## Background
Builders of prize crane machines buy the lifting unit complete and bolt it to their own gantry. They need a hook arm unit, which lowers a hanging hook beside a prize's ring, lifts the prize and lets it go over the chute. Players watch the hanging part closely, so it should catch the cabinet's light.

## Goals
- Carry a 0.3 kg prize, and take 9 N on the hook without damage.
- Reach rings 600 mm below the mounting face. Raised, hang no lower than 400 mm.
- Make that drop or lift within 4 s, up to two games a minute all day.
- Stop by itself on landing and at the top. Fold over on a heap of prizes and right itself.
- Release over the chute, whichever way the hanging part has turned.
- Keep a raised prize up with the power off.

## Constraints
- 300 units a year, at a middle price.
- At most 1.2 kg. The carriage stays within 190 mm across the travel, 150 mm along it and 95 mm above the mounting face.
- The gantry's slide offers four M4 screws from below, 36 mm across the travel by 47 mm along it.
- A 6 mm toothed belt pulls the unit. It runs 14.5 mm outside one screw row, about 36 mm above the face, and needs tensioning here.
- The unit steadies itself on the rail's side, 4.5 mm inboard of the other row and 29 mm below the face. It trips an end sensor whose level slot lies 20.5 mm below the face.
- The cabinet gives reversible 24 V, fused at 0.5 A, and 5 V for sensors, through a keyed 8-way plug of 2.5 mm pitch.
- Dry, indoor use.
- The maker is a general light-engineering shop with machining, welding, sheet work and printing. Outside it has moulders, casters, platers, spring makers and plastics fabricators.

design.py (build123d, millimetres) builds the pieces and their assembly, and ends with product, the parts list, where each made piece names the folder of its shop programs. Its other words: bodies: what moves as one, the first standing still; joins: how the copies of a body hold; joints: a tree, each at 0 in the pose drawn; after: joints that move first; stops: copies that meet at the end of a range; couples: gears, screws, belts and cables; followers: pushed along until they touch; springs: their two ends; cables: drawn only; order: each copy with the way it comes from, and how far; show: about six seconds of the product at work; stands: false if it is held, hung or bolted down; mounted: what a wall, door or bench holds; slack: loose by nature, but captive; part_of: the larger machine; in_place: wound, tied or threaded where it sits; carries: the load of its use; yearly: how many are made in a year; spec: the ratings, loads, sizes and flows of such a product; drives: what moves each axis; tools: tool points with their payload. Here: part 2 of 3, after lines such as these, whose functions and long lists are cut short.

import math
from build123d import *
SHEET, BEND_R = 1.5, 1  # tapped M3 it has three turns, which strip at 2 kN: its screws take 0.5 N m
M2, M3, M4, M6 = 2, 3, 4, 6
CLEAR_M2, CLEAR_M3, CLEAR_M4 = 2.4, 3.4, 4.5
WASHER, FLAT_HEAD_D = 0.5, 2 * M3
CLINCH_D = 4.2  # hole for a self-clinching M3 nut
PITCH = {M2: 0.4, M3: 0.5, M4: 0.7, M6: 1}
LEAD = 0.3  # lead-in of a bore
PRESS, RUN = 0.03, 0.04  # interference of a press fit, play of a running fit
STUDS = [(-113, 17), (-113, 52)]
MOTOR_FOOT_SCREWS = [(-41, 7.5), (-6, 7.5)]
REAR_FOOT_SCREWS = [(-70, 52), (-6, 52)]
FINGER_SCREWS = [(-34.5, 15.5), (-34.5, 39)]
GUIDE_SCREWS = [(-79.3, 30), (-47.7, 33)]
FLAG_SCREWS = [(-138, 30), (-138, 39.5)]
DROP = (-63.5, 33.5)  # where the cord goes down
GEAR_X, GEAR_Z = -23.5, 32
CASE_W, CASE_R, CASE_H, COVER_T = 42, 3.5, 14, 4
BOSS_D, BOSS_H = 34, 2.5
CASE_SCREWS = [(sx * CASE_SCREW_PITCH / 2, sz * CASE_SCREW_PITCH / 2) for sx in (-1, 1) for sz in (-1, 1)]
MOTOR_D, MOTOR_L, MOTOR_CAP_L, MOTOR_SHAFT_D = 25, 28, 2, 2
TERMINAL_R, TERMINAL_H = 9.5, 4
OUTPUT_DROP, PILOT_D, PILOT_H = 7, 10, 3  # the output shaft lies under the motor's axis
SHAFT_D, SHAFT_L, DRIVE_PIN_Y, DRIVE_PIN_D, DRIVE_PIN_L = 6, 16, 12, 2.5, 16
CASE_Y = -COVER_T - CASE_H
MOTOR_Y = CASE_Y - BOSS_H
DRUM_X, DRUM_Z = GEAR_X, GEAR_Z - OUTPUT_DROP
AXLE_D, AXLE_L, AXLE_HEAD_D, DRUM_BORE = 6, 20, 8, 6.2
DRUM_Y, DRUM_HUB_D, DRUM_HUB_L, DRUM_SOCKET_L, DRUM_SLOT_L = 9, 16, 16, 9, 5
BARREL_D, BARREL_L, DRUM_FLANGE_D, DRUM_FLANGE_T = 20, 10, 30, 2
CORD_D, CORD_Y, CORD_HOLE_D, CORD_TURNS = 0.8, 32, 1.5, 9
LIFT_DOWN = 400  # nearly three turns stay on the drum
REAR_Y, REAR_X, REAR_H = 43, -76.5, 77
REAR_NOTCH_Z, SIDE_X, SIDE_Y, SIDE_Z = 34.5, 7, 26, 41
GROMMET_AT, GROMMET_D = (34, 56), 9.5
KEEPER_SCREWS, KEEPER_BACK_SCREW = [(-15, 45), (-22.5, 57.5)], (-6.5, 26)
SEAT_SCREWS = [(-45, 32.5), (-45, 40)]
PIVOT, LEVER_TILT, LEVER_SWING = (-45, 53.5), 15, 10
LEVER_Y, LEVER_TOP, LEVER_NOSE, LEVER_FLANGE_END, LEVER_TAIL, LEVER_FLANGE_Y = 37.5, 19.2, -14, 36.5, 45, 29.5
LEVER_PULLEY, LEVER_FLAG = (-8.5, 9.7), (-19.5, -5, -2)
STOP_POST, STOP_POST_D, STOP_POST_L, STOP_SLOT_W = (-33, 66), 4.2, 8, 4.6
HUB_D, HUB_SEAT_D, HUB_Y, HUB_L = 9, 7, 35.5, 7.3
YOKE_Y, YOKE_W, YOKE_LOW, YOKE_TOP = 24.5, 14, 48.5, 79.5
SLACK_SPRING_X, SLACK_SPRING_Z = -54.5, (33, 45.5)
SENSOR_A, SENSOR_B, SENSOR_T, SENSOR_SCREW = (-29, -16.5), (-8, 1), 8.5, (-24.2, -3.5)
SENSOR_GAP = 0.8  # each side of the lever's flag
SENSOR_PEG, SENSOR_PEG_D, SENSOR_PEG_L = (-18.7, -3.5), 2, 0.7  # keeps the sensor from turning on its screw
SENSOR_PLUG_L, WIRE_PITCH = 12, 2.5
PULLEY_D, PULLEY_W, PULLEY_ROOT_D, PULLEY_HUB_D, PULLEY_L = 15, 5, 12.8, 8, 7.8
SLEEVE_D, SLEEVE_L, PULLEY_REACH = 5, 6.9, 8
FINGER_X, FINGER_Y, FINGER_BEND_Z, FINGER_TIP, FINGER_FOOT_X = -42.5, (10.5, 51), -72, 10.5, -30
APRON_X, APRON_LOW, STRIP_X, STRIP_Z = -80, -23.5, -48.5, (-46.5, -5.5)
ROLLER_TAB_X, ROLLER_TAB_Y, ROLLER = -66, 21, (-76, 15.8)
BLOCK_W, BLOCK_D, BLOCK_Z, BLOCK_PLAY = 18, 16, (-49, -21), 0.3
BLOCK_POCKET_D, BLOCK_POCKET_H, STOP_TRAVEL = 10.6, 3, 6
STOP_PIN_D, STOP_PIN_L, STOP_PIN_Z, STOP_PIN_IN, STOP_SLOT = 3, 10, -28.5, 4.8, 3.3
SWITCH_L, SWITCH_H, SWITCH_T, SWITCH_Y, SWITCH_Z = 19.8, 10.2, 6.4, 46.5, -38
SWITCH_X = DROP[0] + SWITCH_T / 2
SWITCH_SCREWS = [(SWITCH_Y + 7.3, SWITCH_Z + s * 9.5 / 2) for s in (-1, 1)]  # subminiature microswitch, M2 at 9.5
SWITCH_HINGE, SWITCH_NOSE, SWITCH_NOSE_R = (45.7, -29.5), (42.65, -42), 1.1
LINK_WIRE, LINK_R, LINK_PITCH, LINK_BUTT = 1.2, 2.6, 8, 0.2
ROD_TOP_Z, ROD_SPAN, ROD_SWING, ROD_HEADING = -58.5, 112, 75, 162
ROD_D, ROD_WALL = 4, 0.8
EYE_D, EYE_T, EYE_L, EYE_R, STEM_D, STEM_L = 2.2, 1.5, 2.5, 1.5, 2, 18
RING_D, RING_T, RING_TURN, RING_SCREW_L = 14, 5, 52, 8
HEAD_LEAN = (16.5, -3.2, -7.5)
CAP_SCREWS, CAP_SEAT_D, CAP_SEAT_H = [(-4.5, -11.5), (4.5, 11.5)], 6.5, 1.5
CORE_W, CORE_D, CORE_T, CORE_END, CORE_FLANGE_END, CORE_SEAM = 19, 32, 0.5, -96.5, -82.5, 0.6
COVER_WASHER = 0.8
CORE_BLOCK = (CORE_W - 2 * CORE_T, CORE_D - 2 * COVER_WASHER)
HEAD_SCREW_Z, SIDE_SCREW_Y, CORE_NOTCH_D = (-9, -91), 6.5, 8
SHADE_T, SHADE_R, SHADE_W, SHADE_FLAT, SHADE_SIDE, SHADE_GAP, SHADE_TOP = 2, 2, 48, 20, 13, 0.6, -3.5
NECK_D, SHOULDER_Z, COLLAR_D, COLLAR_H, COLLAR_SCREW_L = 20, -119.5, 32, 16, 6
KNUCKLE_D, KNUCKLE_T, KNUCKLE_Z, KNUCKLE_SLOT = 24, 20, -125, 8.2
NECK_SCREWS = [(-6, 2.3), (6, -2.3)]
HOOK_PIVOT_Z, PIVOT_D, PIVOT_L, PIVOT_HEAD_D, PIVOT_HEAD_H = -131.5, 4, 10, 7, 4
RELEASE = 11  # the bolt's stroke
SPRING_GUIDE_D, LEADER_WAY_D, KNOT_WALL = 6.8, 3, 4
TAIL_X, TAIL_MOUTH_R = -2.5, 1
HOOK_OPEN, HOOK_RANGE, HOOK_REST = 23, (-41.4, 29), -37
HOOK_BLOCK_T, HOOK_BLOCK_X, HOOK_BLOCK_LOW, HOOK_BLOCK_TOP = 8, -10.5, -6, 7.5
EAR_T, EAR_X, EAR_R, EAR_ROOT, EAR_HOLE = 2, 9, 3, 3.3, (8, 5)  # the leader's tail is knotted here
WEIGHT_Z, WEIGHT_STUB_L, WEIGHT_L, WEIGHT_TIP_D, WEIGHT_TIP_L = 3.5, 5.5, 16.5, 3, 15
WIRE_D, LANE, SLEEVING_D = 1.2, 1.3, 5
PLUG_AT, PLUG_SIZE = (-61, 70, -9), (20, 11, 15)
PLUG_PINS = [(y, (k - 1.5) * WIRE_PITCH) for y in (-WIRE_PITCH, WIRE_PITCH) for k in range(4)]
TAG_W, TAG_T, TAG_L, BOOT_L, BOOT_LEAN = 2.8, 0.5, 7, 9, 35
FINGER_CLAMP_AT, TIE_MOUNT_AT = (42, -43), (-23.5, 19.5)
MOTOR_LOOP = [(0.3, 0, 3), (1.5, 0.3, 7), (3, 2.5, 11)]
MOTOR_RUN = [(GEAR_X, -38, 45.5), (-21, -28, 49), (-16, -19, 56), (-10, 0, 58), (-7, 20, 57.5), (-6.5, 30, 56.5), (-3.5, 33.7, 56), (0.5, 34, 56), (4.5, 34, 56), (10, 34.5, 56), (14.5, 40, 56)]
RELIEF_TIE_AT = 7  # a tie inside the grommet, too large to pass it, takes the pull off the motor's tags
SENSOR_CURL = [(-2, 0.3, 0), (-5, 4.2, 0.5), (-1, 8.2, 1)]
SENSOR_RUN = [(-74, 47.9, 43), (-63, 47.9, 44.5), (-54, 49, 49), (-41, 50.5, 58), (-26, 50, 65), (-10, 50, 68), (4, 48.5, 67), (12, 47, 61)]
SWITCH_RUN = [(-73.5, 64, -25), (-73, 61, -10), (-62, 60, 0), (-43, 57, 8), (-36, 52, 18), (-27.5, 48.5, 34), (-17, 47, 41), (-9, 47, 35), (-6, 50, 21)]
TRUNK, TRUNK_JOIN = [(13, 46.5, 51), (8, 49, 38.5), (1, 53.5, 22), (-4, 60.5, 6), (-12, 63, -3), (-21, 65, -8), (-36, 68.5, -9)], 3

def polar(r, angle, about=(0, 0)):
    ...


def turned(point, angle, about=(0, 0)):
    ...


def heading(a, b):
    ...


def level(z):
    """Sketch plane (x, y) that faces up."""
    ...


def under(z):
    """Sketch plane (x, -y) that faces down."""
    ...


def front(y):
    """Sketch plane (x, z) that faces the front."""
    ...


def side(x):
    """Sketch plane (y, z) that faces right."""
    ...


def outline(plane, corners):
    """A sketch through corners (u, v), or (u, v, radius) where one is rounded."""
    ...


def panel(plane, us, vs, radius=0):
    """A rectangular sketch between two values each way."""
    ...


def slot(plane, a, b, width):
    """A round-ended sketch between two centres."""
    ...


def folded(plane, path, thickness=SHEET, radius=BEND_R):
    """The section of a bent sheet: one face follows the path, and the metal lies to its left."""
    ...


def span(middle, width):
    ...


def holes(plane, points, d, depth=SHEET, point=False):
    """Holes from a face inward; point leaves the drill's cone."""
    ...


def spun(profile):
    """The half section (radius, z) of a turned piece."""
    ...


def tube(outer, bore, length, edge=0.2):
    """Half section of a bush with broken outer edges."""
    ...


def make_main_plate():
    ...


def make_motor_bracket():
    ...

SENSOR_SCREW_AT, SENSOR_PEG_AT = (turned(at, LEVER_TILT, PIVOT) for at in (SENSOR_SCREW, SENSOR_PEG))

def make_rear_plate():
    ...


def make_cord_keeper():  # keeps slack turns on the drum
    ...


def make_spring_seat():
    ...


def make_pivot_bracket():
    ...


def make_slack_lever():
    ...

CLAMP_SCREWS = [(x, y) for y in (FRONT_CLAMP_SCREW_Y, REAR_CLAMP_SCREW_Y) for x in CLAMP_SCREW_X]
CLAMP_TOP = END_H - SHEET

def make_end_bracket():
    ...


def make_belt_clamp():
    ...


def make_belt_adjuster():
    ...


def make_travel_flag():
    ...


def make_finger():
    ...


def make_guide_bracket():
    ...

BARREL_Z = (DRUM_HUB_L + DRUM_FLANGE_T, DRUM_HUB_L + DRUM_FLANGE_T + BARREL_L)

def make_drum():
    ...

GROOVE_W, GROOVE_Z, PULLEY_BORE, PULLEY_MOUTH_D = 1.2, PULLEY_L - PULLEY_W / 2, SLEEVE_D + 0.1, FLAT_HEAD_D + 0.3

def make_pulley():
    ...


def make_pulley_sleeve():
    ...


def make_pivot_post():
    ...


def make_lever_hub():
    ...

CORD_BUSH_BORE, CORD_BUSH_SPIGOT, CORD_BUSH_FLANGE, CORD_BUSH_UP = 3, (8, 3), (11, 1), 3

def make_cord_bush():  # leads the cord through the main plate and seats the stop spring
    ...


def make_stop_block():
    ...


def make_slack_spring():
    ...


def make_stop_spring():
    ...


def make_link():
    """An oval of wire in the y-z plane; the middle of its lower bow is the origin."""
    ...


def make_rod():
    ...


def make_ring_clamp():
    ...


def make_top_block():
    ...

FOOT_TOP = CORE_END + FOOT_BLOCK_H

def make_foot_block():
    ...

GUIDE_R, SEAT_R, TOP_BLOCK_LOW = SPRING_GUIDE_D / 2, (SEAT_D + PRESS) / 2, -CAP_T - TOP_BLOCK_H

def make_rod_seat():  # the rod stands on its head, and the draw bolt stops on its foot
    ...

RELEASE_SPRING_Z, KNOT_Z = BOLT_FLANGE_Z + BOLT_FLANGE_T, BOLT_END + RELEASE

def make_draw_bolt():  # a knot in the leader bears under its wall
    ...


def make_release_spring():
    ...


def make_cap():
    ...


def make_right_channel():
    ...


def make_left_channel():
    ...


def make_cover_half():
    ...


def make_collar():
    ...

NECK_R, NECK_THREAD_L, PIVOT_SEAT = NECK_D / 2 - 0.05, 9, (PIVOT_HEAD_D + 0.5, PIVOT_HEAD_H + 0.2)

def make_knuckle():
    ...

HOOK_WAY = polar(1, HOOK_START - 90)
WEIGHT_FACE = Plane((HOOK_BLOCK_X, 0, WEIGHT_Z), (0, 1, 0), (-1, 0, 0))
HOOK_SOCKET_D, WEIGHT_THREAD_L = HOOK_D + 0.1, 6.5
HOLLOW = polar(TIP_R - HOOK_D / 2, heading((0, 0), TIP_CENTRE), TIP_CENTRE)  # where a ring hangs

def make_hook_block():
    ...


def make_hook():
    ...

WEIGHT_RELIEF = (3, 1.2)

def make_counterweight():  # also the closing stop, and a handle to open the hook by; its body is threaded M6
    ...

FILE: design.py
# ---------------------------------------------------------------- Bought parts


def cross_recess(top, width):
    for turn in (0, 90):
        blade = Plane((0, 0, 0), (*polar(1, turn), 0), (*polar(1, turn - 90), 0))
        extrude(outline(blade, [(-width / 2, top), (-width / 6, top - width / 2), (width / 6, top - width / 2), (width / 2, top)]), width / 10, both=True, mode=Mode.SUBTRACT)


def hex_socket(top, flats, depth):
    extrude(outline(level(top), [polar(flats / math.sqrt(3), 60 * k) for k in range(6)]), -depth, mode=Mode.SUBTRACT)


def shank(d, length):
    return [(0, -length), (0.38 * d, -length), (d / 2, 0.12 * d - length)]


def pan_screw(d, length, washer=False):
    """ISO 7045; with a captive washer, the length counts from the washer's underside."""
    head, high = {M2: (4, 1.6), M3: (5.6, 2.4)}[d]
    seat = [(3.5, 0), (3.5, WASHER), (head / 2, WASHER)] if washer else [(head / 2, 0)]
    top = high + WASHER * washer
    with BuildPart() as part:
        revolve(spun([*shank(d, length), (d / 2, 0), *seat, (head / 2, top, high / 2), (0, top)]), Axis.Z)
        cross_recess(top, d)
    return part.part


def truss_screw(length):
    with BuildPart() as part:
        revolve(spun([*shank(M3, length), (M3 / 2, 0), (3.45, 0), (3.45, 0.4), (2.4, 1.9, 3), (0, 1.9)]), Axis.Z)
        cross_recess(1.9, 2.8)
    return part.part


def low_screw(length):
    with BuildPart() as part:
        revolve(spun([*shank(M3, length), (M3 / 2, 0), (2.75, 0), (2.75, 1.3, 0.3), (0, 1.3)]), Axis.Z)
        hex_socket(1.3, 1.5, 1.2)
    return part.part


def flat_screw(length):
    """JIS B 1111 M3."""
    with BuildPart() as part:
        revolve(spun([*shank(M3, length), (M3 / 2, (M3 - FLAT_HEAD_D) / 2), (FLAT_HEAD_D / 2, 0), (0, 0)]), Axis.Z)
        cross_recess(0, M3)
    return part.part


def set_screw(length):
    """ISO 4026 M3."""
    with BuildPart() as part:
        revolve(spun([*shank(M3, length), (M3 / 2, 0), (0, 0)]), Axis.Z)
        hex_socket(0, 1.5, 2)
    return part.part


def shoulder_screw():
    r = (PIVOT_D - RUN) / 2
    with BuildPart() as part:
        revolve(spun([*shank(M3, PIVOT_L + 5.5), (M3 / 2, -PIVOT_L), (r, -PIVOT_L), (r, 0), (PIVOT_HEAD_D / 2, 0), (PIVOT_HEAD_D / 2, PIVOT_HEAD_H, 0.4), (0, PIVOT_HEAD_H)]), Axis.Z)
        hex_socket(PIVOT_HEAD_H, 3, 2.5)
    return part.part


def round_part(profile):
    with BuildPart() as part:
        revolve(spun(profile), Axis.Z)
    return part.part


def ring(outer, bore, length):
    return round_part([(bore / 2, 0), (outer / 2, 0), (outer / 2, length), (bore / 2, length)])


def nut(d):
    """ISO 4032."""
    flats, high = {M2: (4, 1.6), M3: (5.5, 2.4)}[d]
    with BuildPart() as part:
        extrude(outline(level(0), [polar(flats / math.sqrt(3), 60 * k) for k in range(6)]), high)
        holes(level(high), [(0, 0)], d, high)
    return part.part


def clinch_nut():
    """Self-clinching M3; its shank points down."""
    return round_part([(M3 / 2, -0.9), (CLINCH_D / 2, -0.9), (CLINCH_D / 2, 0), (3.15, 0), (3.15, 1.5), (M3 / 2, 1.5)])


def grooved_pin():
    """ISO 8745; the ridges beside its grooves swell the lower half."""
    r, half = STOP_PIN_D / 2, STOP_PIN_L / 2
    return round_part([(0, 0), (r - 0.3, 0), (r + 0.04, 1), (r + 0.04, half - 1), (r, half), (r, STOP_PIN_L, 0.5), (0, STOP_PIN_L)])


def drum_axle():
    """Self-clinching pilot pin; its flush head lies on z = 0."""
    head, r = AXLE_HEAD_D / 2 + 0.04, AXLE_D / 2
    return round_part([(0, 0), (head, 0), (head, SHEET), (r, SHEET), (r, AXLE_L - 1), (r - 0.5, AXLE_L), (0, AXLE_L)])


def leader_eye():
    """Crimped eye terminal; the middle of its eye is the origin, and the stem points down."""
    r, end = ROD_D / 2, -EYE_L - STEM_L
    with BuildPart() as part:
        revolve(spun([(0, end), (STEM_D / 2 - LEAD, end), (STEM_D / 2, end + LEAD), (STEM_D / 2, -EYE_L), (r, -EYE_L), (r, EYE_L, EYE_R), (0, EYE_L)]), Axis.Z)
        for way in (-1, 1):
            extrude(panel(front(way * EYE_T / 2), span(0, 2 * ROD_D), span(0, 2 * EYE_L)), ROD_D, dir=(0, way, 0), mode=Mode.SUBTRACT)
        holes(front(-EYE_T / 2), [(0, 0)], EYE_D, EYE_T)
        holes(under(end), [(0, 0)], CORD_D, STEM_L / 2)
    return part.part


def gear_case():
    """The gearhead's body; the motor's boss points up."""
    with BuildPart() as part:
        extrude(panel(level(0), span(0, CASE_W), span(0, CASE_W), CASE_R), CASE_H)
        fillet(part.edges().group_by(Axis.Z)[-1], 0.5)
        revolve(spun([(0, CASE_H), (BOSS_D / 2, CASE_H), (BOSS_D / 2 - BOSS_H, CASE_H + BOSS_H), (0, CASE_H + BOSS_H)]), Axis.Z)
        holes(level(CASE_H), CASE_SCREWS, CLEAR_M3, CASE_H)
    return part.part


def gear_cover():
    """The gearhead's mounting face is z = 0, and its pilot points down."""
    with BuildPart() as part:
        extrude(panel(level(0), span(0, CASE_W), span(0, CASE_W), CASE_R), COVER_T)
        add(Pos(0, -OUTPUT_DROP, -PILOT_H) * round_part(tube(PILOT_D, 0, PILOT_H + COVER_T, LEAD)))
        holes(level(COVER_T), CASE_SCREWS, CLEAR_M3, COVER_T)
        holes(level(COVER_T), [(0, -OUTPUT_DROP)], SHAFT_D + RUN, COVER_T + PILOT_H)
    return part.part


def output_shaft():
    """With its cross hole along x; the gearhead's mounting face is z = 0."""
    r = SHAFT_D / 2
    with BuildPart() as part:
        revolve(spun([(0, 0.1 - COVER_T), (r, 0.1 - COVER_T), (r, SHAFT_L - 0.5), (r - 0.5, SHAFT_L), (0, SHAFT_L)]), Axis.Z)
        holes(side(r), [(0, DRIVE_PIN_Y)], DRIVE_PIN_D, SHAFT_D)
    return part.part


def motor_can():
    """The mounting face is z = 0, and the end of the armature's shaft points up."""
    r, end, shaft = MOTOR_D / 2, MOTOR_L - MOTOR_CAP_L, MOTOR_SHAFT_D / 2
    with BuildPart() as part:
        revolve(spun([(0, 0), (r, 0, 1), (r, end), (r - 0.8, end), (r - 0.8, end - 1), (shaft, end - 1), (shaft, MOTOR_L + 1), (0, MOTOR_L + 1)]), Axis.Z)
        for turn in range(45, 360, 90):  # tabs staked over the end cap
            revolve(panel(Plane.XZ.rotated((0, 0, turn - 8)), (r - 1.2, r), (end, MOTOR_L + 0.1)), Axis.Z, 16)
    return part.part


def motor_cap():
    r, end, bore = MOTOR_D / 2, MOTOR_L - MOTOR_CAP_L, MOTOR_SHAFT_D / 2 + RUN
    with BuildPart() as part:
        revolve(spun([(bore, end - 1), (r - 0.8, end - 1), (r - 0.8, end), (r, end), (r, MOTOR_L, 0.4), (4.5, MOTOR_L), (4.5, MOTOR_L + 1.5, 0.6), (bore, MOTOR_L + 1.5)]), Axis.Z)
        for turn in range(45, 360, 90):
            revolve(panel(Plane.XZ.rotated((0, 0, turn - 8)), (r - 1.2, r + 1), (end, MOTOR_L + 1)), Axis.Z, 16, mode=Mode.SUBTRACT)
    return part.part


def motor_terminal():
    with BuildPart() as part:
        extrude(outline(side(-0.25), [(-1.2, 0), (1.2, 0), (1.2, TERMINAL_H, 1), (-1.2, TERMINAL_H, 1)]), 0.5)
    return part.part


SENSOR_PLUG_END, SENSOR_PLUG_Y, SENSOR_SOCKET = SENSOR_A[0] - SENSOR_PLUG_L, REAR_Y - 3.5, 2.5


def plug_tongue():
    """The keyed end of the sensor's plug."""
    (a, b), (low, high) = span(SENSOR_PLUG_Y, 4), span(sum(SENSOR_B) / 2, 7)
    return outline(side(SENSOR_A[0]), [(a, low), (b, low), (b, high), (a + 1, high), (a, high - 1)])


def slack_sensor():
    """Slotted optical sensor, in the slack lever's coordinates."""
    with BuildPart() as part:
        extrude(panel(front(REAR_Y), SENSOR_A, SENSOR_B, 0.5), SENSOR_T)
        extrude(panel(front(LEVER_Y + SHEET + SENSOR_GAP), (LEVER_FLAG[0] - 1.2, 0), (-20, 20)), SHEET + 2 * SENSOR_GAP, mode=Mode.SUBTRACT)
        extrude(plug_tongue(), SENSOR_SOCKET, mode=Mode.SUBTRACT)
        holes(front(REAR_Y - SENSOR_T), [SENSOR_SCREW], CLEAR_M3, SENSOR_T)
        add(front(REAR_Y + SENSOR_PEG_L).location * Location(SENSOR_PEG) * round_part(tube(SENSOR_PEG_D, 0, SHEET)))
    return part.part


def sensor_plug():
    middle = sum(SENSOR_B) / 2
    with BuildPart() as part:
        extrude(panel(front(SENSOR_PLUG_Y + 2.5), (SENSOR_PLUG_END, SENSOR_A[0] - 3), span(middle, 8), 0.5), 5)
        extrude(panel(front(SENSOR_PLUG_Y + 3), (SENSOR_A[0] - 3, SENSOR_A[0]), span(middle, 8.8)), 6)
        extrude(panel(front(SENSOR_PLUG_Y - 2.5), (SENSOR_A[0] - 7, SENSOR_A[0] - 3), span(middle, 3)), 0.8)
        extrude(plug_tongue(), SENSOR_SOCKET)
    return part.part


SWITCH_TAGS = [(SWITCH_Y + SWITCH_H + TAG_L, SWITCH_Z + k * 8) for k in (-1, 1, 0)]  # normally closed, common, normally open


def switch_body():
    with BuildPart() as part:
        extrude(panel(side(SWITCH_X - SWITCH_T), (SWITCH_Y, SWITCH_Y + SWITCH_H), span(SWITCH_Z, SWITCH_L), 0.5), SWITCH_T)
        for x in (SWITCH_X - SWITCH_T, SWITCH_X - 1):  # lugs of the lever's hinge
            extrude(panel(side(x), (SWITCH_HINGE[0] - 0.8, SWITCH_Y), span(SWITCH_HINGE[1], 1.6)), 1)
        for y, z in SWITCH_TAGS:
            extrude(panel(side(DROP[0] - TAG_W / 2), (SWITCH_Y + SWITCH_H, y), span(z, TAG_T)), TAG_W)
        holes(side(SWITCH_X), SWITCH_SCREWS, CLEAR_M2, SWITCH_T)
    return part.part


def switch_lever():
    with BuildPart() as part:
        extrude(slot(side(DROP[0] - 2.1), SWITCH_HINGE, (SWITCH_NOSE[0] - 0.3, SWITCH_NOSE[1]), 0.5), 4.2)
        with BuildSketch(side(DROP[0] - 2.1)):
            with Locations(SWITCH_NOSE):
                Circle(SWITCH_NOSE_R)
        extrude(amount=4.2)
    return part.part


def harness_plug():
    """Latching plug; the wires enter at +x."""
    length, deep, high = PLUG_SIZE
    with BuildPart() as part:
        extrude(panel(side(-length / 2), span(0, deep), span(0, high), 1), length)
        extrude(panel(front(deep / 2 + 1.5), (-7, 0), span(0, 7), 0.5), 1.5)
        for z in span(0, high):
            extrude(panel(level(z - 0.8), (-length / 2, length / 2 - 2), span(0, 2)), 1.6)
        for y, z in PLUG_PINS:
            extrude(panel(side(-length / 2), span(y, 2), span(z, 1.8)), 6, mode=Mode.SUBTRACT)
    return part.part


BOOT_BARREL = Location((0, 1.8, 0), (0, -BOOT_LEAN, 0))


def flag_terminal():
    """Insulated receptacle; the tip of the switch's tag is the origin."""
    with BuildPart() as part:
        extrude(panel(front(4), span(0, 5), span(0, 3), 1), TAG_L + 3.5)
        add(BOOT_BARREL * round_part(tube(3.5, 0, BOOT_L, 0.5)))
        extrude(panel(front(0), span(0, TAG_W), span(0, TAG_T - PRESS)), TAG_L, mode=Mode.SUBTRACT)
    return part.part


def cable_tie(bore, width=2.5):
    """Drawn shut round wires that run along z."""
    head = 1.5 * width
    with BuildPart() as part:
        add(Pos(0, 0, -width / 2) * ring(bore + 1.6, bore, width))
        extrude(panel(level(-head / 2), (bore / 2 + 0.2, bore / 2 + 1.25 * width), span(0, head), 0.5), head)
    return part.part


def wire_clamp(length, width):
    """Self-adhesive clamp: a base on z = 0 and a sprung finger; wires lie along x."""
    with BuildPart() as part:
        extrude(panel(level(0), span(0, length), span(0, width), 1), 1.2)
        extrude(folded(side(-2.5), [(width / 2 - 0.5, 1.2), (width / 2 - 0.5, 6), (2 - width / 2, 6), (0.8 - width / 2, 3.5)], 0.9, 0.8), 5)
        holes(level(1.2), [(0, 0)], CLEAR_M3, 1.2)
    return part.part


def cable_clip():
    """Self-adhesive clip: a base on z = 0, an oval sprung jaw and a barb; the cable lies along x."""
    with BuildPart() as part:
        extrude(panel(level(0), span(0, 11), span(0, 11), 1), 1.2)
        extrude(outline(side(-2), [(-5, 1.2), (-3.5, 1.2), (-3.5, 5.5), (-5, 5.5, 0.5)]), 4)
        extrude(outline(side(-2), [(2.5, 1.2), (5, 1.2), (3, 2.8, 0.3)]), 4)
        with BuildSketch(side(-2)):
            with Locations((-0.5, 6)):
                Ellipse(4.4, 2.2, rotation=10)
                Ellipse(3, 1.3, rotation=10, mode=Mode.SUBTRACT)
        extrude(amount=4)
    return part.part


def tie_mount():
    with BuildPart() as part:
        extrude(panel(level(0), span(0, 12.5), span(0, 19), 1), 1.5)
        extrude(folded(front(3), [(4, 1.5), (4, 4.5), (-4, 4.5), (-4, 1.5)], 1, 0.5), 6)
    return part.part


def grommet():
    bore, r = 3.3, GROMMET_D / 2
    return round_part([(bore, -SHEET - 2), (r - 0.3, -SHEET - 2), (r + 0.4, -SHEET), (r, -SHEET), (r, 0), (r + 1.3, 0), (r + 1.3, 2, 0.8), (bore, 2)])


# ---------------------------------------------------------------- Places

UP, DOWN, BACK, FORTH, RIGHT, LEFT = (0, 0, 1), (0, 0, -1), (0, 1, 0), (0, -1, 0), (1, 0, 0), (-1, 0, 0)
ROD_TOP = Location((*DROP, ROD_TOP_Z)) * Rot(0, 0, ROD_HEADING) * Rot(0, -ROD_SWING, 0)
ROD_UP, HEAD_UP = (Plane(place).z_dir for place in (ROD_TOP, Rot(*HEAD_LEAN)))
HEAD_FOLD_AXIS, HEAD_FOLD = HEAD_UP.cross(ROD_UP).normalized(), ROD_UP.get_angle(HEAD_UP)
ROD_RIM = ROD_TOP.position - ROD_UP * ROD_SPAN + HEAD_FOLD_AXIS.cross(ROD_UP) * ROD_D / 2  # folded, the rod stands on its seat by this point
HEAD = Location(ROD_RIM - HEAD_FOLD_AXIS.cross(HEAD_UP) * ROD_D / 2, HEAD_LEAN)
HOOK = HEAD * Pos(0, 0, HOOK_PIVOT_Z) * Rot(0, -HOOK_OPEN, 0)
CARRIAGE = Location((0, 0, -(HOOK * make_hook()).bounding_box().min.Z))
ROD_TOP, HEAD, HOOK = CARRIAGE * ROD_TOP, CARRIAGE * HEAD, CARRIAGE * HOOK


def stand(at, way, turn=0):
    """A place whose z points the given way."""
    across = (0, 1, 0) if way in (RIGHT, LEFT) else (1, 0, 0)
    return Plane(at, across, way).location * Rot(0, 0, turn)


def fitted(at, way=UP, turn=0):
    """A place on the carriage."""
    return CARRIAGE * stand(at, way, turn)


def point(place, at=(0, 0, 0)):
    return tuple((place * Location(at)).position)


def way(place, along):
    return tuple(Vector(point(place, along)) - place.position)


def tangents(points):
    """The way that a wire runs at each of its points."""
    legs = [(Vector(b) - Vector(a)).normalized() for a, b in zip(points, points[1:])]
    return [(a + b).normalized() for a, b in zip(legs[:1] + legs, legs + legs[-1:])]


def on_run(run, k):
    """A place on a bundle of wires, z along it and x to the back."""
    along = tangents(run)[k]
    return CARRIAGE * Plane(run[k], along.cross(Vector(BACK)).cross(along), along).location


MOTOR = fitted((GEAR_X, MOTOR_Y, GEAR_Z), FORTH)
OUTPUT = fitted((DRUM_X, 0, DRUM_Z), BACK)
DRUM_PLACE = fitted((DRUM_X, DRUM_Y, DRUM_Z), BACK)
LEVER = CARRIAGE * Location((PIVOT[0], 0, PIVOT[1]), (0, -LEVER_TILT, 0))
PULLEY_AT = turned(LEVER_PULLEY, LEVER_TILT, PIVOT)
AXLES = [fitted((PULLEY_AT[0], LEVER_Y, PULLEY_AT[1]), FORTH), fitted((*ROLLER, APRON_LOW), DOWN)]
ROD_FOOT = ROD_TOP * Pos(0, 0, -ROD_SPAN)
RING_PLACE = ROD_TOP * Pos(0, 0, -EYE_L - RING_T) * Rot(0, 0, RING_TURN)
COLLAR_PLACE = HEAD * Pos(0, 0, SHOULDER_Z) * Rot(0, 0, 90)

if __name__ == "__main__":
    pulley, sleeve, cover_half = make_pulley(), make_pulley_sleeve(), make_cover_half()
    short_screw, long_screw, case_screw = pan_screw(M3, 5.5, True), pan_screw(M3, 7.5, True), pan_screw(M3, 21.5, True)
    small_screw, core_screw, axle_screw, cap_screw = pan_screw(M3, 4), pan_screw(M3, 4.5, True), flat_screw(12), low_screw(6)
    flag_screw, switch_screw, neck_screw, cover_screw = pan_screw(M2, 5), pan_screw(M2, 10), pan_screw(M3, 25), truss_screw(6)
    stop_pin, clinch, cover_washer = grooved_pin(), clinch_nut(), ring(7, 3.2, COVER_WASHER)
    stud, washer, hex_nut, terminal = round_part([(0, 0), (M3 / 2, 0), (M3 / 2, 9.64), (1.14, 10), (0, 10)]), ring(7, 3.2, WASHER), nut(M3), motor_terminal()
    assembly = Compound(children=[
        CARRIAGE * make_main_plate(),  # Main plate-1
        CARRIAGE * make_motor_bracket(),  # Motor bracket-1
        CARRIAGE * make_rear_plate(),  # Rear plate-1
        CARRIAGE * make_cord_keeper(),  # Cord keeper-1
        CARRIAGE * make_spring_seat(),  # Spring seat-1
        CARRIAGE * make_pivot_bracket(),  # Pivot bracket-1
        CARRIAGE * make_end_bracket(),  # End bracket-1
        CARRIAGE * make_belt_clamp(),  # Belt clamp-1
        CARRIAGE * make_belt_adjuster(),  # Belt adjuster-1
        CARRIAGE * make_travel_flag(),  # Travel flag-1
        CARRIAGE * make_finger(),  # Finger-1
        CARRIAGE * make_guide_bracket(),  # Guide bracket-1
        fitted((*DROP, 0)) * make_cord_bush(),  # Cord bush-1
        *[fitted((*at, 0)) * stud for at in STUDS],  # Stud
        *[fitted((*at, 2 * SHEET)) * washer for at in STUDS],  # Washer
        *[HEAD * stand((0, s * CORE_BLOCK[1] / 2, z), (0, s, 0)) * cover_washer for s in (-1, 1) for z in HEAD_SCREW_Z],  # Cover washer
        *[fitted((*at, 2 * SHEET + WASHER)) * hex_nut for at in STUDS],  # Nut
        fitted((*ROLLER, APRON_LOW + SHEET)) * hex_nut,  # Nut-3
        *[fitted((*at, SHEET)) * hex_nut for at in FINGER_SCREWS],  # Nut
        *[fitted((*at, SHEET)) * clinch for at in GUIDE_SCREWS],  # Clinch nut
        *[fitted((GEAR_X + x, SHEET, GEAR_Z + z), BACK) * clinch for x, z in CASE_SCREWS],  # Clinch nut
        fitted((PULLEY_AT[0], LEVER_Y + SHEET, PULLEY_AT[1]), BACK) * clinch,  # Clinch nut-7
        *[fitted((*at, 2 * SHEET)) * long_screw for at in MOTOR_FOOT_SCREWS + REAR_FOOT_SCREWS],  # Foot screw
        *[fitted((*at, CLAMP_TOP - SHEET), DOWN) * long_screw for at in CLAMP_SCREWS],  # Foot screw
        *[fitted((*at, -SHEET), DOWN) * short_screw for at in GUIDE_SCREWS],  # Bracket screw
        *[fitted((*at, -SHEET), DOWN) * long_screw for at in FINGER_SCREWS],  # Finger screw
        *[fitted((x, REAR_Y - SHEET, z), FORTH) * small_screw for x, z in KEEPER_SCREWS + SEAT_SCREWS],  # Plate screw
        fitted((KEEPER_BACK_SCREW[0], REAR_Y + SHEET, KEEPER_BACK_SCREW[1]), BACK) * small_screw,  # Plate screw-5
        *[fitted((PIVOT[0], y, PIVOT[1]), out) * pan_screw(M3, 8) for y, out in ((YOKE_Y, FORTH), (REAR_Y + 2 * SHEET, BACK))],  # Pivot screw
        *[fitted((*at, SHEET)) * flag_screw for at in FLAG_SCREWS],  # Flag screw
        fitted((GEAR_X, -COVER_T, GEAR_Z), FORTH) * gear_case(),  # Gear case-1
        fitted((GEAR_X, 0, GEAR_Z), FORTH) * gear_cover(),  # Gear cover-1
        *[fitted((GEAR_X + x, CASE_Y, GEAR_Z + z), FORTH) * case_screw for x, z in CASE_SCREWS],  # Case screw
        MOTOR * motor_can(),  # Motor can-1
        MOTOR * motor_cap(),  # Motor end cap-1
        *[MOTOR * Pos(s * TERMINAL_R, 0, MOTOR_L) * terminal for s in (-1, 1)],  # Motor terminal
        OUTPUT * output_shaft(),  # Output shaft-1
        OUTPUT * stand((-DRIVE_PIN_L / 2, 0, DRIVE_PIN_Y), RIGHT) * round_part(tube(DRIVE_PIN_D + 0.08, DRIVE_PIN_D - 1, DRIVE_PIN_L)),  # Drive pin-1
        fitted((DRUM_X, REAR_Y + SHEET, DRUM_Z), FORTH) * drum_axle(),  # Drum axle-1
        DRUM_PLACE * make_drum(),  # Drum-1
        DRUM_PLACE * Pos(0, 0, BARREL_Z[0]) * ring(BARREL_D + 2 * CORD_D, BARREL_D, CORD_TURNS * CORD_D),  # Wound cord-1
        LEVER * make_slack_lever(),  # Slack lever-1
        fitted((PIVOT[0], HUB_Y + HUB_L, PIVOT[1]), FORTH) * make_lever_hub(),  # Lever hub-1
        fitted((PIVOT[0], REAR_Y, PIVOT[1]), FORTH) * make_pivot_post(),  # Pivot post-1
        fitted((STOP_POST[0], REAR_Y + SHEET, STOP_POST[1]), FORTH) * ring(STOP_POST_D, M3, STOP_POST_L),  # Lever stop-1
        fitted((SLACK_SPRING_X, LEVER_Y + SHEET / 2, SLACK_SPRING_Z[0])) * make_slack_spring(),  # Slack spring-1
        LEVER * slack_sensor(),  # Slack sensor-1
        LEVER * sensor_plug(),  # Sensor plug-1
        fitted((SENSOR_SCREW_AT[0], REAR_Y - SENSOR_T, SENSOR_SCREW_AT[1]), FORTH) * pan_screw(M3, 11.5, True),  # Sensor screw-1
        *[axle * sleeve for axle in AXLES],  # Pulley sleeve
        *[axle * Pos(0, 0, 0.1) * pulley for axle in AXLES],  # Pulley
        *[axle * Pos(0, 0, PULLEY_REACH) * axle_screw for axle in AXLES],  # Axle screw
        fitted((*DROP, 0)) * make_stop_block(),  # Stop block-1
        *[fitted((DROP[0] + s * STOP_PIN_IN, DROP[1], STOP_PIN_Z), (s, 0, 0)) * stop_pin for s in (-1, 1)],  # Stop pin
        fitted((*DROP, BLOCK_Z[1] - BLOCK_POCKET_H)) * make_stop_spring(),  # Stop spring-1
        CARRIAGE * switch_body(),  # Top switch-1
        CARRIAGE * switch_lever(),  # Top switch lever-1
        *[fitted((SWITCH_X - SWITCH_T, y, z), LEFT) * switch_screw for y, z in SWITCH_SCREWS],  # Switch screw
        *[fitted((SWITCH_X + SHEET, y, z), RIGHT) * nut(M2) for y, z in SWITCH_SCREWS],  # Switch nut
        fitted((SIDE_X, *GROMMET_AT), RIGHT) * grommet(),  # Grommet-1
        fitted((SENSOR_SCREW_AT[0], REAR_Y + SHEET, SENSOR_SCREW_AT[1]), BACK) * wire_clamp(15, 11),  # Wire clamp-1
        fitted((FINGER_X + SHEET, *FINGER_CLAMP_AT), RIGHT) * cable_clip(),  # Cable clip-1
        fitted((*TIE_MOUNT_AT, 0), DOWN) * tie_mount(),  # Tie mount-1
        fitted(PLUG_AT) * harness_plug(),  # Harness plug-1
        *[fitted((DROP[0], *at)) * flag_terminal() for at in SWITCH_TAGS[:2]],  # Flag terminal

        *[on_run(TRUNK, k) * cable_tie(3 * LANE + 0.3) for k in (TRUNK_JOIN, -2)],  # Trunk tie
        *[on_run(run, k) * cable_tie(3 * LANE) for run, k in ((SENSOR_RUN, 2), (SWITCH_RUN, 5), (SENSOR_RUN, 6))],  # Branch tie
        on_run(MOTOR_RUN, RELIEF_TIE_AT) * cable_tie(3 * LANE, 3.6),  # Relief tie-1
        fitted((*DROP, ROD_TOP_Z), UP, ROD_HEADING) * make_link(),  # Link-1
        ROD_TOP * leader_eye(),  # Leader eye-1
        ROD_FOOT * make_rod(),  # Rod-1
        RING_PLACE * make_ring_clamp(),  # Ring clamp-1
        RING_PLACE * stand((ROD_D / 2 + RING_SCREW_L, 0, RING_T / 2), RIGHT) * pan_screw(M2, RING_SCREW_L),  # Ring screw-1
        HEAD * make_cap(),  # Cap-1
        *[HEAD * Pos(*at, -CAP_SEAT_H) * cap_screw for at in CAP_SCREWS],  # Cap screw
        HEAD * make_top_block(),  # Top block-1
        HEAD * make_rod_seat(),  # Rod seat-1
        HEAD * make_foot_block(),  # Foot block-1
        HEAD * make_right_channel(),  # Right channel-1
        HEAD * make_left_channel(),  # Left channel-1
        *[HEAD * stand((s * CORE_W / 2, SIDE_SCREW_Y, z), (s, 0, 0)) * core_screw for s in (-1, 1) for z in HEAD_SCREW_Z],  # Core screw
        *[HEAD * Rot(0, 0, turn) * cover_half for turn in (0, 180)],  # Cover half
        *[HEAD * stand((0, s * (CORE_D / 2 + SHADE_T), z), (0, s, 0)) * cover_screw for s in (-1, 1) for z in HEAD_SCREW_Z],  # Cover screw
        HEAD * make_knuckle(),  # Knuckle-1
        *[HEAD * Pos(*at, FOOT_TOP) * neck_screw for at in NECK_SCREWS],  # Neck screw
        COLLAR_PLACE * make_collar(),  # Collar-1
        COLLAR_PLACE * stand((NECK_R + COLLAR_SCREW_L, 0, COLLAR_H / 2), RIGHT) * set_screw(COLLAR_SCREW_L),  # Collar screw-1
        HEAD * make_draw_bolt(),  # Draw bolt-1
        HEAD * Pos(0, 0, RELEASE_SPRING_Z) * make_release_spring(),  # Release spring-1
        HEAD * stand((0, KNUCKLE_SLOT / 2 - PIVOT_L, HOOK_PIVOT_Z), FORTH) * shoulder_screw(),  # Hook pivot-1
        HOOK * make_hook_block(),  # Hook block-1
        HOOK * make_hook(),  # Hook-1
        HOOK * WEIGHT_FACE.location * make_counterweight(),  # Counterweight-1
    ])

# ---------------------------------------------------------------- Product


def made(folder, material, finish, **more):
    return {"folder": folder, "material": material, "finish": finish, **more}


def bought(name, material, finish, grams, **more):
    return {"bought": name, "material": material, "finish": finish, "grams": grams, **more}


def thread(male, d, start, end, at=(0, 0)):
    return {"male": male, "d": d, "pitch": PITCH[d], "from": [*at, start], "to": [*at, end]}


def washer_screw(length, grams):
    return bought(f"pan head screw M3x{length} with captive washer, ISO 10644", "bolt steel 23MnB4", YELLOW_ZINC, grams, threads=[thread(True, M3, 0, WASHER - length)])


def copies(name, *numbers):
    return [f"{name}-{k}" for k in numbers]


def put(names, comes_from=None, travel=30):
    names = [names] if isinstance(names, str) else names
    return {"put": names, "from": comes_from, "travel": travel} if comes_from else {"put": names}


def hinge(name, on, place, axis, **more):
    return {"name": name, "type": "hinge", "on": on, "moves": name, "at": point(place), "axis": axis, **more}


def cable(finish, points, d=WIRE_D):
    """A lead through points of the carriage."""
    return {"d": d, "finish": finish, "through": [["frame", point(CARRIAGE, tuple(p)), tuple(t)] for p, t in zip(points, tangents(points))]}


def lane(run, radius, angle, normal=BACK):
    """The way of one wire beside the middle of its bundle."""
    out, across = polar(radius, angle)
    sides = [t.cross(Vector(normal)).normalized() for t in tangents(run)]
    return [Vector(p) + s.cross(t) * out + s * across for p, t, s in zip(run, tangents(run), sides)]


def to_plug(pin, radius, angle):
    """Down the trunk, and fanned out to a pin of the harness plug."""
    cavity = Vector(PLUG_AT) + Vector(PLUG_SIZE[0] / 2, *PLUG_PINS[pin - 1])
    return lane(TRUNK, radius, angle) + [cavity + Vector(3, 0, 0), cavity]


def motor_lead(side, pin):
    tag = Vector(GEAR_X + side * TERMINAL_R, MOTOR_Y - MOTOR_L - TERMINAL_H / 2, GEAR_Z + 1)
    loop = [tag + Vector(-side * x, y, z) for x, y, z in MOTOR_LOOP]
    return [tag, *loop, *lane(MOTOR_RUN, LANE / 2, 90 * side, UP), *to_plug(pin, LANE, 180 + 30 * side)]


def sensor_lead(side, pin):
    tag = Vector(point(LEVER, (SENSOR_PLUG_END, SENSOR_PLUG_Y, sum(SENSOR_B) / 2 + side * WIRE_PITCH))) - CARRIAGE.position
    curl = [tag + Vector(way(LEVER, (x, y, -side * z))) for x, y, z in SENSOR_CURL]
    return [tag, *curl, *lane(SENSOR_RUN, LANE * side, -90), *to_plug(pin, LANE * abs(side), -30 * side)]


def switch_lead(k, pin):
    tag = Vector(DROP[0], *SWITCH_TAGS[k])
    out = [tag + Vector(point(BOOT_BARREL, (0, 0, BOOT_L + more))) for more in (0, 3)]
    return [*out, *lane(SWITCH_RUN, LANE / 2, 90 + 180 * k)[k:], *to_plug(pin, LANE, 90 + 180 * k)[TRUNK_JOIN:]]


STEEL, FREE_STEEL, ALUMINIUM, STAINLESS, ACETAL = "steel DC01", "free-cutting steel 11SMnPb30", "aluminium 6061-T6", "stainless steel 304", "acetal (POM)"
ZINC, YELLOW_ZINC, GREY_ZINC = "zinc steel", "#b89c48 zinc", "#8d9396 zinc"
MOTOR_NAME = "geared DC motor 24 V 2 W, 75:1, 75 rpm, 0.17 N m rated, 0.5 N m peak, 42 mm square spur gearbox, 6 mm cross-drilled shaft, with suppression varistor"
SWITCH_NAME = "subminiature limit microswitch 0.1 A, gold contacts, with simulated roller lever"
HEAD_UP, HEAD_DOWN, HEAD_FORTH, HEAD_BACK, HEAD_RIGHT, HEAD_LEFT = (way(HEAD, w) for w in (UP, DOWN, FORTH, BACK, RIGHT, LEFT))
ROD_DOWN, CORD_FINISH = way(ROD_TOP, DOWN), "#d8d4c4 plastic"

# The cord leaves the drum, crosses the slack lever's pulley, drops through the stop block and is tied to the link.
WIND_R, PULLEY_R = (BARREL_D + CORD_D) / 2, (PULLEY_ROOT_D + CORD_D) / 2 + 0.05
CORD_OFF = heading(PULLEY_AT, (DRUM_X, DRUM_Z)) + math.degrees(math.acos((PULLEY_R - WIND_R) / math.dist(PULLEY_AT, (DRUM_X, DRUM_Z))))
MM_PER_DEGREE = math.radians(WIND_R)
LIFT_TO_STOP = BLOCK_Z[0] + STOP_TRAVEL - ROD_TOP_Z + EYE_L
LIFT_UP = LIFT_TO_STOP + RELEASE
CORD_EXIT = point(CARRIAGE, (*DROP, CORD_BUSH_UP + 2))
PLUMB = {"eye.turn": ROD_SWING, "head.turn": HEAD_FOLD}


def round_wheel(body, centre, radius, angle, y):
    (x, z), (dx, dz) = polar(radius, angle, centre), polar(1, angle + 90)
    return [body, point(CARRIAGE, (x, y, z)), (dx, 0, dz)]


CORD = [round_wheel("frame", (DRUM_X, DRUM_Z), WIND_R, CORD_OFF, DRUM_Y + BARREL_Z[0] + CORD_TURNS * CORD_D),
        *[round_wheel("slack lever", PULLEY_AT, PULLEY_R, angle, CORD_Y) for angle in (CORD_OFF, 90, 135, 180)],
        ["frame", CORD_EXIT, DOWN], ["link", point(CARRIAGE, (*DROP, ROD_TOP_Z + LINK_PITCH)), DOWN]]

# The leader, of the same cord, runs from its eye down the rod and through the seat to a knot in the draw bolt.
# Its tail goes on through the knuckle to a knot behind the hook block's ear, and is just slack with the hook shut.
LEADER = [["eye", point(ROD_TOP, (0, 0, -EYE_L - STEM_L)), ROD_DOWN], ["rod", point(ROD_FOOT, (0, 0, 1)), ROD_DOWN],
          ["head", point(HEAD, (0, 0, -1)), HEAD_DOWN], ["draw bolt", point(HEAD, (0, 0, KNOT_Z)), HEAD_DOWN]]
TAIL_WAY_X = TAIL_X + (LEADER_WAY_D - CORD_D) / 2
TAIL = [LEADER[-1], *[["head", point(HEAD, (TAIL_WAY_X, 0, z)), HEAD_DOWN] for z in (CORE_END - LEAD, SHOULDER_Z + TAIL_MOUTH_R)],
        ["hook", point(HOOK, (EAR_HOLE[0], -(EAR_T + CORD_D) / 2, EAR_HOLE[1])), way(HOOK, (HOOK_WAY[0], 0, HOOK_WAY[1]))]]

product = {
    "name": "Crane game hook arm unit",
    "yearly": 300,
    "pieces": {
        "Main plate": made("main_plate", STEEL, ZINC),
        "Motor bracket": made("motor_bracket", STEEL, ZINC),
        "Rear plate": made("rear_plate", STEEL, YELLOW_ZINC),
        "Cord keeper": made("cord_keeper", STEEL, ZINC),
        "Spring seat": made("spring_seat", STEEL, GREY_ZINC),
        "Pivot bracket": made("pivot_bracket", STEEL, GREY_ZINC),
        "Slack lever": made("slack_lever", STEEL, GREY_ZINC),
        "End bracket": made("end_bracket", STEEL, YELLOW_ZINC),
        "Belt clamp": made("belt_clamp", STEEL, YELLOW_ZINC),
        "Belt adjuster": made("belt_adjuster", STEEL, YELLOW_ZINC),
        "Travel flag": made("travel_flag", STEEL, "blackened steel"),
        "Finger": made("finger", STEEL, ZINC),
        "Guide bracket": made("guide_bracket", STEEL, ZINC),
        "Drum": made("drum", ACETAL, "#e6dcc0 plastic"),
        "Pulley": made("pulley", ACETAL, "#e6dcc0 plastic"),
        "Pulley sleeve": made("pulley_sleeve", "brass C360", "brass"),
        "Pivot post": made("pivot_post", "stainless steel 303", "stainless steel"),
        "Lever hub": made("lever_hub", "brass C360", "brass"),
        "Cord bush": made("cord_bush", ACETAL, "white plastic"),
        "Stop block": made("stop_block", ACETAL, "#ece8dc plastic"),
        "Slack spring": made("slack_spring", "spring steel", "steel"),
        "Stop spring": made("stop_spring", "spring steel", "blackened steel"),
        "Release spring": made("release_spring", "spring steel", "steel"),
        "Link": made("link", "stainless spring steel 301", "polished stainless steel"),
        "Rod": made("rod", STAINLESS, "polished stainless steel"),
        "Ring clamp": made("ring_clamp", FREE_STEEL, "chrome"),
        "Cap": made("cap", "acrylic", "#ff2d62 plastic"),
        "Cover half": made("cover_half", "acrylic", "clear #ffa000 plastic"),
        "Right channel": made("right_channel", STAINLESS, "polished stainless steel"),
        "Left channel": made("left_channel", STAINLESS, "polished stainless steel"),
        "Top block": made("top_block", ALUMINIUM, "aluminium"),
        "Foot block": made("foot_block", ALUMINIUM, "aluminium"),
        "Rod seat": made("rod_seat", "brass C360", "brass"),
        "Draw bolt": made("draw_bolt", "brass C360", "brass"),
        "Knuckle": made("knuckle", FREE_STEEL, "nickel steel"),
        "Collar": made("collar", FREE_STEEL, "chrome"),
        "Hook block": made("hook_block", STAINLESS, "stainless steel",
                           threads=[{"male": False, "d": M4, "pitch": PITCH[M4], "from": [HOOK_BLOCK_X, 0, WEIGHT_Z], "to": [HOOK_BLOCK_X + WEIGHT_THREAD_L, 0, WEIGHT_Z]}]),
        "Hook": made("hook", STAINLESS, "polished stainless steel"),
        "Counterweight": made("counterweight", "stainless steel 303", "stainless steel",
                              threads=[thread(True, M4, -WEIGHT_RELIEF[1], -WEIGHT_STUB_L), thread(True, M6, 0, WEIGHT_L)]),
        "Gear case": bought(MOTOR_NAME, "aluminium A380", "#7d8084 aluminium", 60),
        "Gear cover": bought(MOTOR_NAME, "aluminium A380", "#7d8084 aluminium", 20),
        "Output shaft": bought(MOTOR_NAME, "steel C45", "steel", 4),
        "Motor can": bought(MOTOR_NAME, STEEL, "#cdb868 zinc", 47),
        "Motor end cap": bought(MOTOR_NAME, "PA6", "#ddd8bc plastic", 2),
        "Motor terminal": bought(MOTOR_NAME, "brass C260", "tin", 0.04),
        "Drive pin": bought("spring pin 2.5 x 16, ISO 8752", "spring steel", "blackened steel", 0.4),
        "Drum axle": bought("self-clinching pilot pin 6 x 20 with flush head", "cold-heading steel C10C", YELLOW_ZINC, 4.7),
        "Leader eye": bought("crimp eye terminal for 0.8 mm cord, stem 2 x 18", STAINLESS, "polished stainless steel", 0.7),
        "Wound cord": bought("braided polyamide cord 0.8 mm, 300 N", "PA6", CORD_FINISH, 0.5),
        "Slack sensor": bought("slotted optical sensor 5 V 20 mA with locating peg and 3-pin socket", "PC", "black plastic", 1.5),
        "Sensor plug": bought("keyed 3-pin plug, 2.5 mm pitch", "PA6", "white plastic", 0.6),
        "Top switch": bought(SWITCH_NAME, "PBT-GF30", "black plastic", 1.6),
        "Top switch lever": bought(SWITCH_NAME, "stainless spring steel 301", "stainless steel", 0.2),
        "Harness plug": bought("keyed latching 8-pin plug, 2.5 mm pitch, 3 A", "PA6", "white plastic", 3),
        "Flag terminal": bought("insulated flag receptacle 2.8 x 0.5", "PVC", "#55656e plastic", 0.3),
        "Trunk tie": bought("cable tie 100 x 2.5", "PA6", "#d9d6d8 plastic", 0.1),
        "Branch tie": bought("cable tie 60 x 2.5", "PA6", "#d9d6d8 plastic", 0.1),
        "Relief tie": bought("cable tie 140 x 3.6", "PA6", "#d9d6d8 plastic", 0.2),
        "Grommet": bought("snap bushing for a 9.5 mm hole", "PA6", "black plastic", 0.3),
        "Wire clamp": bought("self-adhesive wire clamp 15 x 11", "PA6", "black plastic", 0.4),
        "Cable clip": bought("self-adhesive cable clip 11 x 11", "PA6", "black plastic", 0.4),
        "Tie mount": bought("self-adhesive cable tie mount 19 x 12.5", "PA6", "#d9d6d8 plastic", 0.5),
        # Cover, cap, sensor and switch screws bear on plastics: 0.15 N m and no liquid locker. The ring screw only just touches the tube.
        # Every other screw and the counterweight take medium thread locker, or their patch.
        "Hook pivot": bought("socket shoulder screw 4 x 10, M3, with locking patch", "alloy steel 42CrMo4", "steel", 2.3, threads=[thread(True, M3, -PIVOT_L, -PIVOT_L - 5.5)]),
        "Cover screw": bought("truss head screw M3x6 with locking patch, JIS B 1111", "bolt steel 23MnB4", "#4a4548 chrome", 0.7, threads=[thread(True, M3, 0, -6)]),
        "Core screw": washer_screw(5, 0.8),
        "Bracket screw": washer_screw(6, 0.85),
        "Foot screw": washer_screw(8, 0.95),
        "Sensor screw": washer_screw(12, 1.2),
        "Case screw": washer_screw(22, 1.7),
        "Finger screw": bought("pan head screw M3x8 with captive toothed washer", "bolt steel 23MnB4", YELLOW_ZINC, 0.95, threads=[thread(True, M3, 0, WASHER - 8)]),
        "Plate screw": {"bought": "ISO7045 M3x4"},
        "Pivot screw": {"bought": "ISO7045 M3x8"},
        "Neck screw": {"bought": "ISO7045 M3x25"},
        "Ring screw": bought("pan head screw M2x8 with locking patch, ISO 7045", "bolt steel 23MnB4", ZINC, 0.3, threads=[thread(True, M2, 0, -RING_SCREW_L)]),
        "Flag screw": {"bought": "ISO7045 M2x5"},
        "Switch screw": {"bought": "ISO7045 M2x10"},
        "Cap screw": bought("ultra low head socket screw M3x6 with locking patch", STAINLESS, "stainless steel", 0.5, threads=[thread(True, M3, 0, -6)]),
        "Axle screw": bought("countersunk cross-recess screw M3x12, JIS B 1111", "bolt steel 23MnB4", ZINC, 0.6, threads=[thread(True, M3, (M3 - FLAT_HEAD_D) / 2, -12)]),
        "Collar screw": {"bought": "ISO4026 M3x6"},
        "Stud": {"bought": "STUD M3x10"},
        "Lever stop": {"bought": "STANDOFF M3x8"},
        "Nut": {"bought": "ISO4032 M3"},
        "Switch nut": {"bought": "ISO4032 M2"},
        "Clinch nut": {"bought": "CLINCH M3"},
        "Washer": {"bought": "ISO7089 M3"},
        "Cover washer": bought("polyamide washer 3.2 x 7 x 0.8", "PA6", "#e6dcc0 plastic", 0.03),
        "Stop pin": bought("grooved pin 3 x 10, ISO 8745", "stainless steel 303", "stainless steel", 0.6),
    },
    "bodies": {
        "frame": ["Main plate-1"],
        "drum": ["Output shaft-1", "Drive pin-1", "Drum-1", "Wound cord-1"],
        "slack lever": ["Slack lever-1", "Lever hub-1", "Pulley sleeve-1", "Axle screw-1", "Clinch nut-7"],
        "pulley": ["Pulley-1"],
        "guide roller": ["Pulley-2"],
        "top stop": ["Stop block-1", *copies("Stop pin", 1, 2)],
        "switch lever": ["Top switch lever-1"],
        "link": ["Link-1"],
        "eye": ["Leader eye-1"],
        "rod": ["Rod-1", "Ring clamp-1", "Ring screw-1"],
        "head": ["Top block-1", "Foot block-1", "Rod seat-1", "Cap-1", *copies("Cap screw", 1, 2), "Right channel-1", "Left channel-1", *copies("Core screw", 1, 2, 3, 4),
                 *copies("Cover washer", 1, 2, 3, 4), *copies("Cover half", 1, 2), *copies("Cover screw", 1, 2, 3, 4), "Knuckle-1", *copies("Neck screw", 1, 2), "Collar-1", "Collar screw-1",
                 "Hook pivot-1", "Release spring-1"],
        "draw bolt": ["Draw bolt-1"],
        "hook": ["Hook block-1", "Hook-1", "Counterweight-1"],
    },
    "joins": [
        # Studs, clinch nuts, the drum's axle and the lever's stop are self-clinching: the sheet flows into a groove of each
        *[[name, "Main plate-1", "press"] for name in ("Stud-1", "Stud-2", *copies("Clinch nut", 1, 2))],
        *[[name, "Motor bracket-1", "press"] for name in copies("Clinch nut", 3, 4, 5, 6)],
        ["Lever stop-1", "Rear plate-1", "press"], ["Drum axle-1", "Rear plate-1", "press"], ["Clinch nut-7", "Slack lever-1", "press"],
        ["Cord bush-1", "Main plate-1", "press"],  # the stop spring keeps its flange on the plate
        *[[name, "Stop block-1", "press"] for name in copies("Stop pin", 1, 2)],
        ["Drive pin-1", "Output shaft-1", "press"], ["Rod seat-1", "Top block-1", "press"],
        ["Grommet-1", "Rear plate-1", "snap"],
        # Plug and terminals are pushed on by hand, and their sprung contacts hold them
        ["Sensor plug-1", "Slack sensor-1", "press"], *[[name, "Top switch-1", "press"] for name in copies("Flag terminal", 1, 2)],
        ["Wound cord-1", "Drum-1", "linked"],  # knotted outside the hole in the flange
        ["Wire clamp-1", "Rear plate-1", "glue"], ["Cable clip-1", "Finger-1", "glue"], ["Tie mount-1", "Main plate-1", "glue"],
        ["Lever hub-1", "Slack lever-1", "solder"],  # soft-soldered against its shoulder
        ["Hook-1", "Hook block-1", "solder"],  # silver brazed by torch, then pickled and buffed
    ],
    "joints": [
        hinge("drum", "frame", DRUM_PLACE, FORTH, range=[-LIFT_UP / MM_PER_DEGREE, LIFT_DOWN / MM_PER_DEGREE], after={**PLUMB, "rod": RELEASE}),
        hinge("slack lever", "frame", fitted((PIVOT[0], LEVER_Y, PIVOT[1])), BACK, range=[0, LEVER_SWING], holds_by="load"),
        hinge("pulley", "slack lever", AXLES[0] * Pos(0, 0, GROOVE_Z), FORTH),  # the cord turns it, 1.5 times as fast as the drum
        hinge("guide roller", "frame", AXLES[1] * Pos(0, 0, GROOVE_Z), UP),  # runs on the gantry's rail
        {"name": "top stop", "type": "slide", "on": "frame", "moves": "top stop", "at": point(CARRIAGE, (*DROP, STOP_PIN_Z)), "axis": UP, "range": [0, STOP_TRAVEL]},
        hinge("switch lever", "frame", fitted((DROP[0], *SWITCH_HINGE)), RIGHT, range=[0, 12]),
        {"name": "lift", "type": "cord", "on": "frame", "moves": "link", "at": CORD_EXIT, "axis": DOWN, "range": [-LIFT_UP, LIFT_DOWN], "after": {**PLUMB, "rod": RELEASE}},
        {"name": "eye", "type": "ball", "on": "link", "moves": "eye", "at": point(ROD_TOP), "axis": way(ROD_TOP, BACK), "slack": True},
        # The rod is a bead on the leader: held back by the top stop, it lets the eye's stem draw out
        {"name": "rod", "type": "slide", "on": "eye", "moves": "rod", "at": point(RING_PLACE), "axis": ROD_DOWN, "range": [0, RELEASE], "after": PLUMB, "slack": True},
        # The draw bolt is the nipple at the leader's end; the leader bends at the rod's foot
        {"name": "head", "type": "ball", "on": "eye", "moves": "draw bolt", "at": point(CARRIAGE, tuple(ROD_RIM)), "axis": tuple(HEAD_FOLD_AXIS), "slack": True},
        # 10.4 N of preload carry head and prize, and push the top stop home (9.9 N in all); the stroke ends at 13.8 N
        {"name": "release", "type": "slide", "on": "draw bolt", "moves": "head", "at": point(HEAD, (0, 0, FOOT_TOP)), "axis": HEAD_DOWN, "range": [0, RELEASE]},
        # Oiled, and free: a ring turns the hook until its hollow hangs under the pivot. The leader's tail only pulls it open, and it falls back by itself
        hinge("hook", "head", HOOK, HEAD_FORTH, range=HOOK_RANGE, holds_by="load"),
    ],
    "stops": [
        {"joint": "slack lever", "at": 0, "between": ["Slack lever-1", "Lever stop-1"]},
        {"joint": "slack lever", "at": LEVER_SWING, "between": ["Slack lever-1", "Lever stop-1"]},
        {"joint": "top stop", "at": 0, "between": ["Stop pin-1", "Guide bracket-1"]},
        {"joint": "top stop", "at": STOP_TRAVEL, "between": ["Stop pin-1", "Guide bracket-1"]},
        {"joint": "hook", "at": HOOK_RANGE[0], "between": ["Counterweight-1", "Collar-1"]},
        {"joint": "hook", "at": HOOK_RANGE[1], "between": ["Hook-1", "Collar-1"]},
        {"joint": "release", "at": 0, "between": ["Draw bolt-1", "Foot block-1"]},
        {"joint": "release", "at": RELEASE, "between": ["Draw bolt-1", "Rod seat-1"]},
    ],
    "couples": [{"follows": "lift", "drive": "drum", "ratio": MM_PER_DEGREE, "drum": "Drum-1"}],
    "followers": [
        {"joint": "top stop", "between": ["Stop block-1", "Ring clamp-1"], "toward": -1},
        {"joint": "switch lever", "between": ["Top switch lever-1", "Stop block-1"], "toward": -1},
        {"joint": "release", "between": ["Rod seat-1", "Rod-1"], "toward": -1},
    ],
    "springs": [
        {"copy": "Slack spring-1", "from": ["frame", point(CARRIAGE, (SLACK_SPRING_X, LEVER_Y + SHEET / 2, SLACK_SPRING_Z[0]))],
         "to": ["slack lever", point(CARRIAGE, (SLACK_SPRING_X, LEVER_Y + SHEET / 2, SLACK_SPRING_Z[1]))]},
        {"copy": "Stop spring-1", "from": ["frame", point(CARRIAGE, (*DROP, -CORD_BUSH_FLANGE[1]))], "to": ["top stop", point(CARRIAGE, (*DROP, BLOCK_Z[1] - BLOCK_POCKET_H))]},
        {"copy": "Release spring-1", "from": ["head", point(HEAD, (0, 0, TOP_BLOCK_LOW))], "to": ["draw bolt", point(HEAD, (0, 0, RELEASE_SPRING_Z))]},
    ],
    "drives": [{"joint": "drum", "by": ["Gear cover-1", "Output shaft-1"], "rated": 0.17, "peak": 0.5, "speed": 450, "brake": False}],
    "tools": [{"on": "Hook-1", "at": point(HOOK, (HOLLOW[0], 0, HOLLOW[1])), "payload_kg": 0.3}],
    # Supply: the cabinet holds the controller; all leads end at the harness plug (3 A a pin), in 0.2 mm2 wire (3 A).
    #   24 V rail: 0.5 A slow fuse, then the cabinet's H-bridge. Its door switch and stop button drop a relay, which cuts this rail and shorts the motor.
    #     The motor takes 0.15 A at its rating and 0.55 A stalled. A drop ends after 4 s at most, and a lift after 6.
    #     A lift is limited to 0.17 A (19 N on the cord): the hook doesn't shed a snagged ring, so the winch pays out and tries again.
    #     Over the chute it winds on past the top switch for 0.5 s, limited to 0.3 A (0.4 N m; tipping the rated prize asks 0.3), and then pays out until the switch closes.
    #   5 V rail: from the cabinet's control board, 20 mA.
    # Motor: pins 4 and 3 (yellow, orange) from the H-bridge.
    #     There is no brake. Unpowered, brushes and gearing hold 0.12 N m, which each unit is tested for; head, prize and stop spring ask 0.09 at the top switch.
    # Slack sensor: pins 5, 6 and 7 (red 5 V, white signal, black 0 V) to the input that ends the drop, read from 0.2 s after its start;
    #     the lever swings over when the cord's pull falls to 1.4 N, and back at 2.1; head and rod weigh 3.3.
    # Top switch: pins 1 and 2 (white, black), normally closed, to the input that ends the lift; it opens at about 2 of the top stop's 6 mm.
    "cables": [
        *[{"d": CORD_D, "finish": CORD_FINISH, "through": run} for run in (CORD, LEADER, TAIL)],
        cable("yellow plastic", motor_lead(-1, 4)),
        cable("orange plastic", motor_lead(1, 3)),
        cable("#8e1f2c plastic", sensor_lead(-1, 5)),
        cable("white plastic", sensor_lead(0, 6)),
        cable("black plastic", sensor_lead(1, 7)),
        cable("white plastic", switch_lead(0, 1)),
        cable("black plastic", switch_lead(1, 2)),
        cable("clear", TRUNK[:TRUNK_JOIN] + [(Vector(TRUNK[TRUNK_JOIN - 1]) + Vector(TRUNK[TRUNK_JOIN])) / 2], SLEEVING_D),  # the sleeve round the leads
    ],
    "order": [
        put("Main plate-1"),
        put(["Stud-1", "Stud-2", "Cord bush-1"], DOWN), put(copies("Clinch nut", 1, 2), UP),
        put("Travel flag-1", DOWN), put(copies("Flag screw", 1, 2), UP),
        {"group": "belt end", "steps": [put("End bracket-1"), put(["Belt clamp-1", "Belt adjuster-1"], LEFT), put(copies("Foot screw", 5, 6, 7, 8), DOWN, 12)]},
        put("@belt end", UP), put(copies("Washer", 1, 2), UP), put(copies("Nut", 1, 2), UP),
